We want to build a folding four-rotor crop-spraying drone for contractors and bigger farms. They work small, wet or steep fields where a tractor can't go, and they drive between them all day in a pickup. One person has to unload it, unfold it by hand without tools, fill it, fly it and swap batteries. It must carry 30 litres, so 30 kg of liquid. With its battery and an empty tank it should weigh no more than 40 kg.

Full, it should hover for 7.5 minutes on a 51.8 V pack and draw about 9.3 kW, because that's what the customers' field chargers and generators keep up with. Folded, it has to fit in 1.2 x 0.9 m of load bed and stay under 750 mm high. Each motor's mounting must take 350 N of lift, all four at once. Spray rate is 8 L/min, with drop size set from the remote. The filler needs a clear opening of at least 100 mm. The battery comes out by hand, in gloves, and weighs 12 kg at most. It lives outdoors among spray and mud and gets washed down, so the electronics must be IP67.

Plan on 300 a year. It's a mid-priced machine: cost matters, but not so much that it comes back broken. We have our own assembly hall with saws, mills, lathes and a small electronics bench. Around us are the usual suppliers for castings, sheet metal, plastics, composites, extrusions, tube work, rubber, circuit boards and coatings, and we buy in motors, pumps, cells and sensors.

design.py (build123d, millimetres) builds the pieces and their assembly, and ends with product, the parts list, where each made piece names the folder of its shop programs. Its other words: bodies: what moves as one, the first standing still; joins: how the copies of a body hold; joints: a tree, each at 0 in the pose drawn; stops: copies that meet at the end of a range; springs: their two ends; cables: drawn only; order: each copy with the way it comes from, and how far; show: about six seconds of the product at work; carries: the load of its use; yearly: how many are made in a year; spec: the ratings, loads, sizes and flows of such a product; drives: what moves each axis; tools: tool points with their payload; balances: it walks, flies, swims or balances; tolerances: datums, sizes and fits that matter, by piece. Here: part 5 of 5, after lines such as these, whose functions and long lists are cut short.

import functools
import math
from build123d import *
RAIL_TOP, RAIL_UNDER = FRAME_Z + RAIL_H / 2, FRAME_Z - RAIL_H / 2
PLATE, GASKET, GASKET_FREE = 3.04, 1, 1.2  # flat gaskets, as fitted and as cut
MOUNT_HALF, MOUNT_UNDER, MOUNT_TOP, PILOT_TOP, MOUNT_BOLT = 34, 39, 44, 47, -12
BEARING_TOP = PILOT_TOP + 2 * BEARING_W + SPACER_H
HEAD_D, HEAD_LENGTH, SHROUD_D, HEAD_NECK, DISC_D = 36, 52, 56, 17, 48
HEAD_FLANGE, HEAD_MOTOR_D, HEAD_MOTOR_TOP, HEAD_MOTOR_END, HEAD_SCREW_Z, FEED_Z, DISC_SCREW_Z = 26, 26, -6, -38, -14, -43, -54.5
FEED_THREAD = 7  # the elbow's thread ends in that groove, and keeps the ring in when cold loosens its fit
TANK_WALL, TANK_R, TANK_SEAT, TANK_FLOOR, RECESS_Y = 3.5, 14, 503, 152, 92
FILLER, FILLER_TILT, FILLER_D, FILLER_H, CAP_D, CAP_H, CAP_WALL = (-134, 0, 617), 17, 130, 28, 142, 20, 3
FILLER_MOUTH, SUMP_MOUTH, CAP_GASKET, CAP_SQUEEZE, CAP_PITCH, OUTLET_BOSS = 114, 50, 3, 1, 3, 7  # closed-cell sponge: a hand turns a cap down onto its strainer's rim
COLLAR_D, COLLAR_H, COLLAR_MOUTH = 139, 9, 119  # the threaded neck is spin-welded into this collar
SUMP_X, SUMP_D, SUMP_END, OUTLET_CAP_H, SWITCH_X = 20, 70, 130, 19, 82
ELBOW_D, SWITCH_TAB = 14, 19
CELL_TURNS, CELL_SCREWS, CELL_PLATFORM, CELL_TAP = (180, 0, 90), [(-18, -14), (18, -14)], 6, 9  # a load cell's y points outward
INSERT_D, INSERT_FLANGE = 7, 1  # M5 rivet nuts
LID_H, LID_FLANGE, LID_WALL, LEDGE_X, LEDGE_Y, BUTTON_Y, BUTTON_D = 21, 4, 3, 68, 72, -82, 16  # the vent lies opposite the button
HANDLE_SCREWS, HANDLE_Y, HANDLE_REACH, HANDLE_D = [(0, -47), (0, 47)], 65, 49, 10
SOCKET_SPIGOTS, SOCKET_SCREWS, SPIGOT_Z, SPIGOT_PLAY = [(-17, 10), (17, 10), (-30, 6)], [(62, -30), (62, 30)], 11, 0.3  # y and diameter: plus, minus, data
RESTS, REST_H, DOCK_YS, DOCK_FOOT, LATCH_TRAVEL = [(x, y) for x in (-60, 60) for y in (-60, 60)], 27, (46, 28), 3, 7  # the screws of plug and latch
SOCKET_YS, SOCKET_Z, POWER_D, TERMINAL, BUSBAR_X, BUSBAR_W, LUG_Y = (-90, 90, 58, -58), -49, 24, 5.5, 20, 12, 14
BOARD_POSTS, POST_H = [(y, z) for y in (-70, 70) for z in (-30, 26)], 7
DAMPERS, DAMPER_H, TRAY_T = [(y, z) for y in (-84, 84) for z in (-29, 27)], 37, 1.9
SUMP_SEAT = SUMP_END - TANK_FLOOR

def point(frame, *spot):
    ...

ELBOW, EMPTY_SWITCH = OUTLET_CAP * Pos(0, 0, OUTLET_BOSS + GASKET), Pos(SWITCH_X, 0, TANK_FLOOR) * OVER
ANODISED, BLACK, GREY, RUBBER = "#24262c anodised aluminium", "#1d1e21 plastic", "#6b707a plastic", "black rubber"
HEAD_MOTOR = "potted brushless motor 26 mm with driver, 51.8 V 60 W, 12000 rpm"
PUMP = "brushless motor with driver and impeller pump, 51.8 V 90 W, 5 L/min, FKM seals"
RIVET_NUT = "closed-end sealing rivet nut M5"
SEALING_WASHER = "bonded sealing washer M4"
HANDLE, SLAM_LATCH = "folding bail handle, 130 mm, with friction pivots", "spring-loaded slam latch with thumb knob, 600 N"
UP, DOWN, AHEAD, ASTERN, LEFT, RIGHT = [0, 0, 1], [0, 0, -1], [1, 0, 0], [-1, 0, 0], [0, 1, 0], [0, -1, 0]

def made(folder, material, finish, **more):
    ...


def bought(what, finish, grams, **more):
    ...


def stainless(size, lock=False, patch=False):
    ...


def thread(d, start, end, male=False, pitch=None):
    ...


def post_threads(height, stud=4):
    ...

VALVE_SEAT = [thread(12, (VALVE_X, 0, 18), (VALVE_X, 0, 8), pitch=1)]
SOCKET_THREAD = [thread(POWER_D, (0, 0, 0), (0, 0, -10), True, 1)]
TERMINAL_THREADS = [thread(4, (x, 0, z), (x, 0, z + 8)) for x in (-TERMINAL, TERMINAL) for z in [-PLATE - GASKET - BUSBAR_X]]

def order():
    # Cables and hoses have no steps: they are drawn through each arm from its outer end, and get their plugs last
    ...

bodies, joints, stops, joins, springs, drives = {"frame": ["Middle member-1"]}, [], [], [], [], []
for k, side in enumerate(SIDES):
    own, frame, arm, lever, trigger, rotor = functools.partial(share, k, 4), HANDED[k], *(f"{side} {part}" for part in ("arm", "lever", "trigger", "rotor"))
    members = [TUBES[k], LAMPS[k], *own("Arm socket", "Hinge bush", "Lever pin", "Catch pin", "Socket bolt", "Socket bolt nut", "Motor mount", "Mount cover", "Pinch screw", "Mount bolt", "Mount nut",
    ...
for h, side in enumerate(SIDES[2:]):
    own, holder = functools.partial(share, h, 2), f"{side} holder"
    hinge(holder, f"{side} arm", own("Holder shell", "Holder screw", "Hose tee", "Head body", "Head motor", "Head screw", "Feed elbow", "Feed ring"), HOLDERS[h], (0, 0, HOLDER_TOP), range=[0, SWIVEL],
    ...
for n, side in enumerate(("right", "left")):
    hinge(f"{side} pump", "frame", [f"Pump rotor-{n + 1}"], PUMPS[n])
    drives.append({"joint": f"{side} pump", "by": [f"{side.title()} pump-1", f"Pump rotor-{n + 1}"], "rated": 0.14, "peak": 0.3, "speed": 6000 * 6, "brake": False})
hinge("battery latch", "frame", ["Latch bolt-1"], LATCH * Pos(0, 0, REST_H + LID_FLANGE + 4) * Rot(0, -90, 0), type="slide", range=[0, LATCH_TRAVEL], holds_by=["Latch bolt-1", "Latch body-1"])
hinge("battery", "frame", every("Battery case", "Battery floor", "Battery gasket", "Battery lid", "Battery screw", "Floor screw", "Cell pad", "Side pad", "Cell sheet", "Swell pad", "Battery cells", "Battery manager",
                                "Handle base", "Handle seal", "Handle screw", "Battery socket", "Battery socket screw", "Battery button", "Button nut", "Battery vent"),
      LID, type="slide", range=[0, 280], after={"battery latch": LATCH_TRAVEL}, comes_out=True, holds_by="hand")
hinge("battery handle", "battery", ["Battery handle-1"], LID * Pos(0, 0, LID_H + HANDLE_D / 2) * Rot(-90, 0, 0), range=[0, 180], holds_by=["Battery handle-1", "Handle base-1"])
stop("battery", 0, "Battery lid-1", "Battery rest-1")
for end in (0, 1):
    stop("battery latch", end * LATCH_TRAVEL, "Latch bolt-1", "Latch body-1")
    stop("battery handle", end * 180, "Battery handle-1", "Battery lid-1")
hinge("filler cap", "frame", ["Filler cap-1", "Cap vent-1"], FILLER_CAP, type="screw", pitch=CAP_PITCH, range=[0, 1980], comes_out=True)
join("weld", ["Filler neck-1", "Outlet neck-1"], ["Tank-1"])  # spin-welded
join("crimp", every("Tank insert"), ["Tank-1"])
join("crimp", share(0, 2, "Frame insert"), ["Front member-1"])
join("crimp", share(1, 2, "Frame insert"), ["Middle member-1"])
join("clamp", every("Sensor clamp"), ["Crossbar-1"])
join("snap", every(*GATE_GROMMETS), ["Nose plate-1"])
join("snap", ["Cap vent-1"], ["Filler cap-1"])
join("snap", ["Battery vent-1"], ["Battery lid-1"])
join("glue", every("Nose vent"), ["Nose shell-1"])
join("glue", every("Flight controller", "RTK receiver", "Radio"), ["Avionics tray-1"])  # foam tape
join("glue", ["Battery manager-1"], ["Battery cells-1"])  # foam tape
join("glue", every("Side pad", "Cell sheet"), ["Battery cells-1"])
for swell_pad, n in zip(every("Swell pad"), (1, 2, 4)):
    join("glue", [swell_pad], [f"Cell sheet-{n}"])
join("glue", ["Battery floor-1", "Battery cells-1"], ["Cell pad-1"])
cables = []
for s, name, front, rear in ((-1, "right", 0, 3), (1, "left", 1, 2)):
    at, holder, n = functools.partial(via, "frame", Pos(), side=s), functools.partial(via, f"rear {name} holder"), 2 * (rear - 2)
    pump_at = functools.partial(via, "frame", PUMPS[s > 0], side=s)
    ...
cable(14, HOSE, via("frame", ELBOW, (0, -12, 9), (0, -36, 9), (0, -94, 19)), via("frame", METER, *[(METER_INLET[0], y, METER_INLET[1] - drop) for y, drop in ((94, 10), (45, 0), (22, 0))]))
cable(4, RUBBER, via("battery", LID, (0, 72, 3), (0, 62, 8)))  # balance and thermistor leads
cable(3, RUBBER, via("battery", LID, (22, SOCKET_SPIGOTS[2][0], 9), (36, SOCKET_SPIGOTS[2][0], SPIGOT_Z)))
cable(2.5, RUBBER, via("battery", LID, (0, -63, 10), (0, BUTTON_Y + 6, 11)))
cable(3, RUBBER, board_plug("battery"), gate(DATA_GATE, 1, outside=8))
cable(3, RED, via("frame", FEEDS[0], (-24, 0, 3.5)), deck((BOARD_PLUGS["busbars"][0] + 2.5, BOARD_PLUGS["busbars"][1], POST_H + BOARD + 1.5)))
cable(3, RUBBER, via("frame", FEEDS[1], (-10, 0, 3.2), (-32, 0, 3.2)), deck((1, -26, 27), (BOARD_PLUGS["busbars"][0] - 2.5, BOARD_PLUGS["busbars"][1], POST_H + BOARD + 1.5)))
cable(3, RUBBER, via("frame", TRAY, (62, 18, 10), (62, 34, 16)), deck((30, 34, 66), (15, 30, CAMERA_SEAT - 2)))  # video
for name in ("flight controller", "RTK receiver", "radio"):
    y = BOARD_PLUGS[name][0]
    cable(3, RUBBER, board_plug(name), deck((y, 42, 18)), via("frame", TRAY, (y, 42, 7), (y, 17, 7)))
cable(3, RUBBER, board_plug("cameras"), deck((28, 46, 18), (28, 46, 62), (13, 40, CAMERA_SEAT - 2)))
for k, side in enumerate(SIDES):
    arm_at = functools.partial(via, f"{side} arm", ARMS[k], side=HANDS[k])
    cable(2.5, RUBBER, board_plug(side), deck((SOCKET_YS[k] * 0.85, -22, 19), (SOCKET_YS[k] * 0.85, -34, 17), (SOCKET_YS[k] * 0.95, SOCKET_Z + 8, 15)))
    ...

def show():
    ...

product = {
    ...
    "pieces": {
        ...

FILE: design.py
        "Stem pin": bought("stainless coiled spring pin ISO 8750 3 x 22", "stainless steel", 0.75, material="stainless steel 420"),
        "Stop pin": stainless("ISO2338 5x22"),
        "Friction ring": bought("EPDM washer 11.6 x 21 x 2.4", RUBBER, 1, material="rubber EPDM"),
        "Holder shell": made("holder_shell", "PA6-GF30", "#33373d plastic"),
        "Holder screw": stainless("TAPPING 2.9x9.5"),
        "Hose tee": bought("barbed tee for 8 and 6 mm hose, with mounting neck", BLACK, 4, material="acetal (POM)"),
        "Head body": made("head_body", "aluminium 6061-T6", ANODISED),
        "Head motor": bought(HEAD_MOTOR, "steel", 70, threads=[thread(3, (0, HEAD_MOTOR_D / 2, HEAD_SCREW_Z), (0, 7, HEAD_SCREW_Z))]),
        "Head motor shaft": bought(HEAD_MOTOR, "stainless steel", 4),
        "Head screw": stainless("ISO7380 M3x10", lock=True),
        "Feed ring": made("feed_ring", "acetal (POM)", BLACK),
        "Spray disc": made("spray_disc", "aluminium 6061-T6", ANODISED),
        "Disc set screw": stainless("ISO4026 M3x5", lock=True),
        "Feed elbow": bought("swivel elbow M5 with 7 mm of thread, for 6 mm hose", BLACK, 3, threads=[thread(5, (-HEAD_D / 2, 0, FEED_Z), (FEED_THREAD - HEAD_D / 2, 0, FEED_Z), True)]),

        "Radio rod": bought("rod antenna 2.4 GHz with saddle foot", BLACK, 10, material="ABS"),
        "Edge grommet": bought("oval grommet for a 42 x 18 mm slot", RUBBER, 1, material="rubber EPDM"),
        "Tank": made("tank", "HDPE", "#f1eee6 plastic"),
        "Outlet neck": made("outlet_neck", "HDPE", "#f1eee6 plastic", threads=[thread(SUMP_D, (0, 0, 0), (0, 0, SUMP_SEAT), True, CAP_PITCH)]),
        "Filler neck": made("filler_neck", "HDPE", "#f1eee6 plastic", threads=[thread(FILLER_D, (0, 0, FILLER_H), (0, 0, COLLAR_H), True, CAP_PITCH)]),
        "Tank insert": bought(RIVET_NUT, "stainless steel", 3, threads=[thread(5, (0, 0, INSERT_FLANGE), (0, 0, -13))]),
        "Load cell": bought("pedestal load cell 50 kg with overload stop, IP67", BLACK, 65, threads=[thread(5, (0, 0, RAIL_TOP - TANK_SEAT), (0, 0, RAIL_TOP - TANK_SEAT + CELL_TAP))]),
        "Tank bolt": stainless("ISO4762 M5x10", lock=True),
        "Platform screw": stainless("ISO7380 M5x14", lock=True),
        "Filler cap": made("filler_cap", "PP", "#55565a plastic", threads=[thread(FILLER_D, (0, 0, CAP_WALL - CAP_H), (0, 0, 0), pitch=CAP_PITCH)]),
        "Filler gasket": made("filler_gasket", "foam", "black foam"),
        "Filler screen": bought("basket strainer 114 mm, 50 mesh", "white plastic", 45, material="PP"),
        "Cap vent": bought("rubber breather valve for an 8 mm hole", RUBBER, 1, material="rubber FKM"),
        "Outlet cap": made("outlet_cap", "PP", BLACK, threads=[thread(SUMP_D, (0, 0, CAP_WALL - OUTLET_CAP_H), (0, 0, 0), pitch=CAP_PITCH)]),
        "Outlet gasket": made("outlet_gasket", "foam", "black foam"),
        "Outlet filter": bought("basket strainer 45 mm, 100 mesh", "white plastic", 15, material="PP"),
        "Outlet elbow": bought("bulkhead swivel elbow M14 for 12 mm hose", BLACK, 9, threads=[thread(ELBOW_D, (0, 0, 0), (0, 0, -16), True, 1.5)]),
        "Elbow seal": bought("FKM sealing washer 14 x 19 x 1.2", RUBBER, 0.3, material="rubber FKM"),
        "Elbow nut": bought("bulkhead nut M14 x 1.5", BLACK, 1.5, threads=[thread(ELBOW_D, (0, 0, 0), (0, 0, 7), pitch=1.5)]),
        "Empty switch": bought("through-wall capacitive liquid sensor, 3.3 V, IP67", BLACK, 8, material="ABS"),
        "Switch screw": stainless("ISO7380 M5x14", patch=True),
        "Flow meter": bought("two-channel electromagnetic flow meter 12 V 1 W", BLACK, 190),
        "Meter screw": stainless("ISO7380 M5x14", lock=True),
        "Right pump": bought(PUMP, BLACK, 420, threads=VALVE_SEAT),
        "Left pump": bought(PUMP, BLACK, 420, threads=VALVE_SEAT),
        "Pump rotor": bought(PUMP, BLACK, 30),
        "Pump screw": stainless("ISO7380 M5x14", lock=True),
        "Shut-off valve": bought("cartridge solenoid valve 12 V 4 W, FKM", BLACK, 85, threads=[thread(12, (0, 0, 0), (0, 0, -8), True, 1)]),
        "Cradle": made("cradle", "aluminium 5052-H32", ANODISED),
        "Cradle screw": stainless("TAPPING 4.2x13"),
        "Frame insert": bought(RIVET_NUT, "stainless steel", 3, threads=[thread(5, (0, 0, INSERT_FLANGE), (0, 0, -13))]),
        "Battery case": made("battery_case", "aluminium 6063-T6", "#9a948c anodised aluminium"),
        "Battery floor": made("battery_floor", "aluminium 6061-T6", "#6f6c68 anodised aluminium"),
        "Battery gasket": made("battery_gasket", "rubber EPDM", RUBBER),
        "Battery lid": made("battery_lid", "PA6-GF30 V0", GREY),
        "Battery screw": stainless("ISO7380 M4x12", patch=True),
        "Floor screw": stainless("ISO7380 M4x22", lock=True),
        "Cell pad": made("cell_pad", "foam", "black foam"),
        "Side pad": bought("thermal gap pad 1.2 mm, 3 W/mK, with insulating slip film", "light blue rubber", 55, material="silicone"),
        "Cell sheet": bought("self-adhesive polyester insulating sheet 0.3 mm", "black plastic", 7, material="PET"),
        "Swell pad": made("swell_pad", "foam", "black foam"),
        "Battery cells": bought("lithium polymer battery 14S 51.8 V 30 Ah with thermistors", "aluminium", 7900),
        "Battery manager": bought("BMS protection module 14S, 300 A, 600 A for 30 s, with precharge, main switch, fuse and CAN", "green plastic", 260),
        "Battery handle": bought(HANDLE, BLACK, 45, material="aluminium 6061-T6"),
        "Handle base": bought(HANDLE, BLACK, 20, material="aluminium 6061-T6", threads=[thread(4, (x, y, 0), (x, y, 9)) for x, y in HANDLE_SCREWS]),
        "Handle seal": bought(SEALING_WASHER, "stainless steel", 0.2),
        "Handle screw": stainless("ISO7380 M4x12", lock=True),
        "Battery socket": bought("sealed blind-mate battery socket, two poles 300 A, 600 A for 30 s, and four data pins", BLACK, 130, material="PA6",
                                 threads=[thread(4, (x, y, LID_FLANGE), (x, y, LID_FLANGE + 10)) for x, y in SOCKET_SCREWS]),
        "Battery plug": bought("sealed blind-mate battery plug, two floating poles 300 A, 600 A for 30 s, and four data pins", BLACK, 90, material="PA6"),
        "Battery socket screw": stainless("ISO7380 M4x12", patch=True),
        "Battery button": bought("sealed push button switch M16 with four charge LEDs", "stainless steel", 9, threads=[thread(BUTTON_D, (0, 0, 0), (0, 0, -12), True, 1)]),
        "Button nut": bought("panel nut M16 x 1", BLACK, 1, threads=[thread(BUTTON_D, (0, 0, 0), (0, 0, 4), pitch=1)]),
        "Battery vent": bought("snap-in pressure relief vent with membrane, for a 16 mm hole, IP67", RUBBER, 2, material="silicone"),
        "Battery funnel": made("battery_funnel", "aluminium 5052-H32", ANODISED),
        "Battery rest": bought("nylon spacer 14 x 27, tapped M4", BLACK, 4.5, material="PA6", threads=[thread(4, (0, 0, 0), (0, 0, REST_H))]),
        "Rest screw": stainless("ISO7380 M4x12", patch=True),
        "Latch body": bought(SLAM_LATCH, BLACK, 35, material="PA6-GF30"),
        "Latch bolt": bought(SLAM_LATCH, GREY, 8, material="PA6-GF30"),
        "Dock screw": stainless("ISO7380 M5x14", patch=True),
        "Nose plate": made("nose_plate", "aluminium 5052-H32", ANODISED),
        "Nose plate seal": bought(SEALING_WASHER, "stainless steel", 0.2),
        "Nose plate screw": stainless("ISO7380 M4x16", lock=True),
        "Nose gasket": made("nose_gasket", "foam", "black foam"),
        "Nose shell": made("nose_shell", "ASA", "#9aa0a8 plastic"),
        "Nose screw": stainless("ISO7380 M3x8", patch=True),
        "Nose vent": bought("membrane vent strip, IP67", BLACK, 2, material="ABS"),
        "Cameras": bought("dome and pilot camera unit 12 V 3 W with lip seals", "#0c0d10 plastic", 110),
        "Camera screw": stainless("TAPPING 2.9x9.5"),
        "Power socket": bought("sealed panel socket M24, two poles 70 A, 140 A for 30 s, and three signal pins", "#e0b020 plastic", 30, threads=SOCKET_THREAD + TERMINAL_THREADS),
        "Power plug": bought("sealed push-pull plug with swivel elbow, two poles 70 A, 140 A for 30 s, and three signal pins", BLACK, 36, material="PA6"),
        "Panel nut": bought("panel nut M24 x 1", BLACK, 2, threads=[thread(POWER_D, (0, 0, 0), (0, 0, 4), pitch=1)]),
        "Busbar": made("busbar", "copper", "copper"),
        "Busbar screw": stainless("ISO7380 M4x10", patch=True),
        "Cable lug": bought("insulated cable lug 25 mm2, M5", "copper", 9),
        "Lug stud": stainless("ISO7380 M5x12", lock=True),
        "Lug nut": stainless("ISO10511 M5"),
        "Feed fuse": bought("bolt-on fuse 15 A, 80 V DC, with crimp outlet", BLACK, 5),
        "Feed lug": bought("insulated cable lug 2.5 mm2, M4", "copper", 2),
        "Feed screw": stainless("ISO7380 M4x6", patch=True),
        "Battery grommet": bought("sealing grommet for a 12 mm hole and one 8 mm cable", RUBBER, 1, material="rubber EPDM"),
        "Coax grommet": bought("sealing grommet for a 12 mm hole and two 2.5 mm cables", RUBBER, 1, material="rubber EPDM"),
        "Twin grommet": bought("sealing grommet for a 12 mm hole and two 3 mm cables", RUBBER, 1, material="rubber EPDM"),
        "Single grommet": bought("sealing grommet for a 12 mm hole and one 3 mm cable", RUBBER, 1, material="rubber EPDM"),
        "Pump grommet": bought("sealing grommet for a 12 mm hole and two 4 mm cables", RUBBER, 1, material="rubber EPDM"),
        "Valve grommet": bought("sealing grommet for a 12 mm hole and two 3.5 mm cables", RUBBER, 1, material="rubber EPDM"),
        "Post seal": bought("bonded sealing washer M3", "stainless steel", 0.2),
        "Board post": bought("hexagon spacer M3 x 6, male and female", "brass", 1.4, threads=post_threads(POST_H - GASKET)),
        "Distribution board": made("distribution_board", "FR4", "green plastic"),
        "Board screw": stainless("ISO7380 M3x6", lock=True),
        "Tray damper": bought("damped spacer M3 x 36, male and female", BLACK, 6, threads=post_threads(DAMPER_H - GASKET)),
        "Avionics tray": made("avionics_tray", "aluminium 5052-H32", ANODISED),
        "Tray screw": stainless("ISO7380 M3x6", lock=True),
        "Flight controller": bought("flight controller with IMUs, barometer and backup supply, 12 V 4 W", "#3a3d44 plastic", 90, material="ABS"),
        "RTK receiver": bought("dual-antenna RTK receiver 12 V 2 W", BLACK, 45, material="ABS"),
        "Radio": bought("control and video radio 2.4 GHz, 12 V 4 W", BLACK, 70, material="ABS"),
        "Antenna plate": made("antenna_plate", "aluminium 5052-H32", ANODISED),
        "Antenna plate screw": stainless("ISO7380 M6x14", lock=True),
        "RTK antenna": bought("helical RTK antenna on a post", "#44474d plastic", 40, threads=[thread(5, (0, 0, 0), (0, 0, 11))]),
        "Antenna screw": stainless("ISO7380 M5x12", lock=True),
        "Compass": bought("compass sensor module 12 V 0.3 W, CAN, IP67", BLACK, 18, material="ABS"),
        "Compass screw": stainless("TAPPING 4.2x13"),
    },
    "tolerances": {"Motor base": {"general": "ISO 2768-mK", "datums": [[38, 0, MOUNT_TOP]], "features": [{"at": [0, 0, BEARING_TOP - 5], "size": [-0.008, 0.008], "ra": 0.8}]},
                   "together": [["Flux ring", "Motor bell"]]},
    "bodies": bodies,
    "joins": joins,
    "joints": joints,
    "stops": stops,
    "springs": springs,
    "drives": drives,
    "cables": cables,
    "order": order(),
    "balances": True,
    "tools": [{"on": "Tank-1", "at": [0, 0, TANK_FLOOR], "payload_kg": 30}],
    "carries": [{"on": ["Tank-1"], "newtons": 300}],  # the liquid
    "show": show(),
    "spec": {"grams": 40000, "volts": 51.8, "watts": 9300, "run_hours": 0.125, "ip": 67, "use": "outdoor",
             # Full thrust acts on all four mounts at once, and the liquid runs on from the elbow through the hoses to the discs
             "loads": [{"on": "Motor mount-1", "newtons": 350, "way": UP}],
             "flows": [{"of": "water", "bar": 0.05, "in": [SUMP_X, 0, TANK_SEAT], "out": point(ELBOW, 0, -30, 9), "bore": 6}]},
}
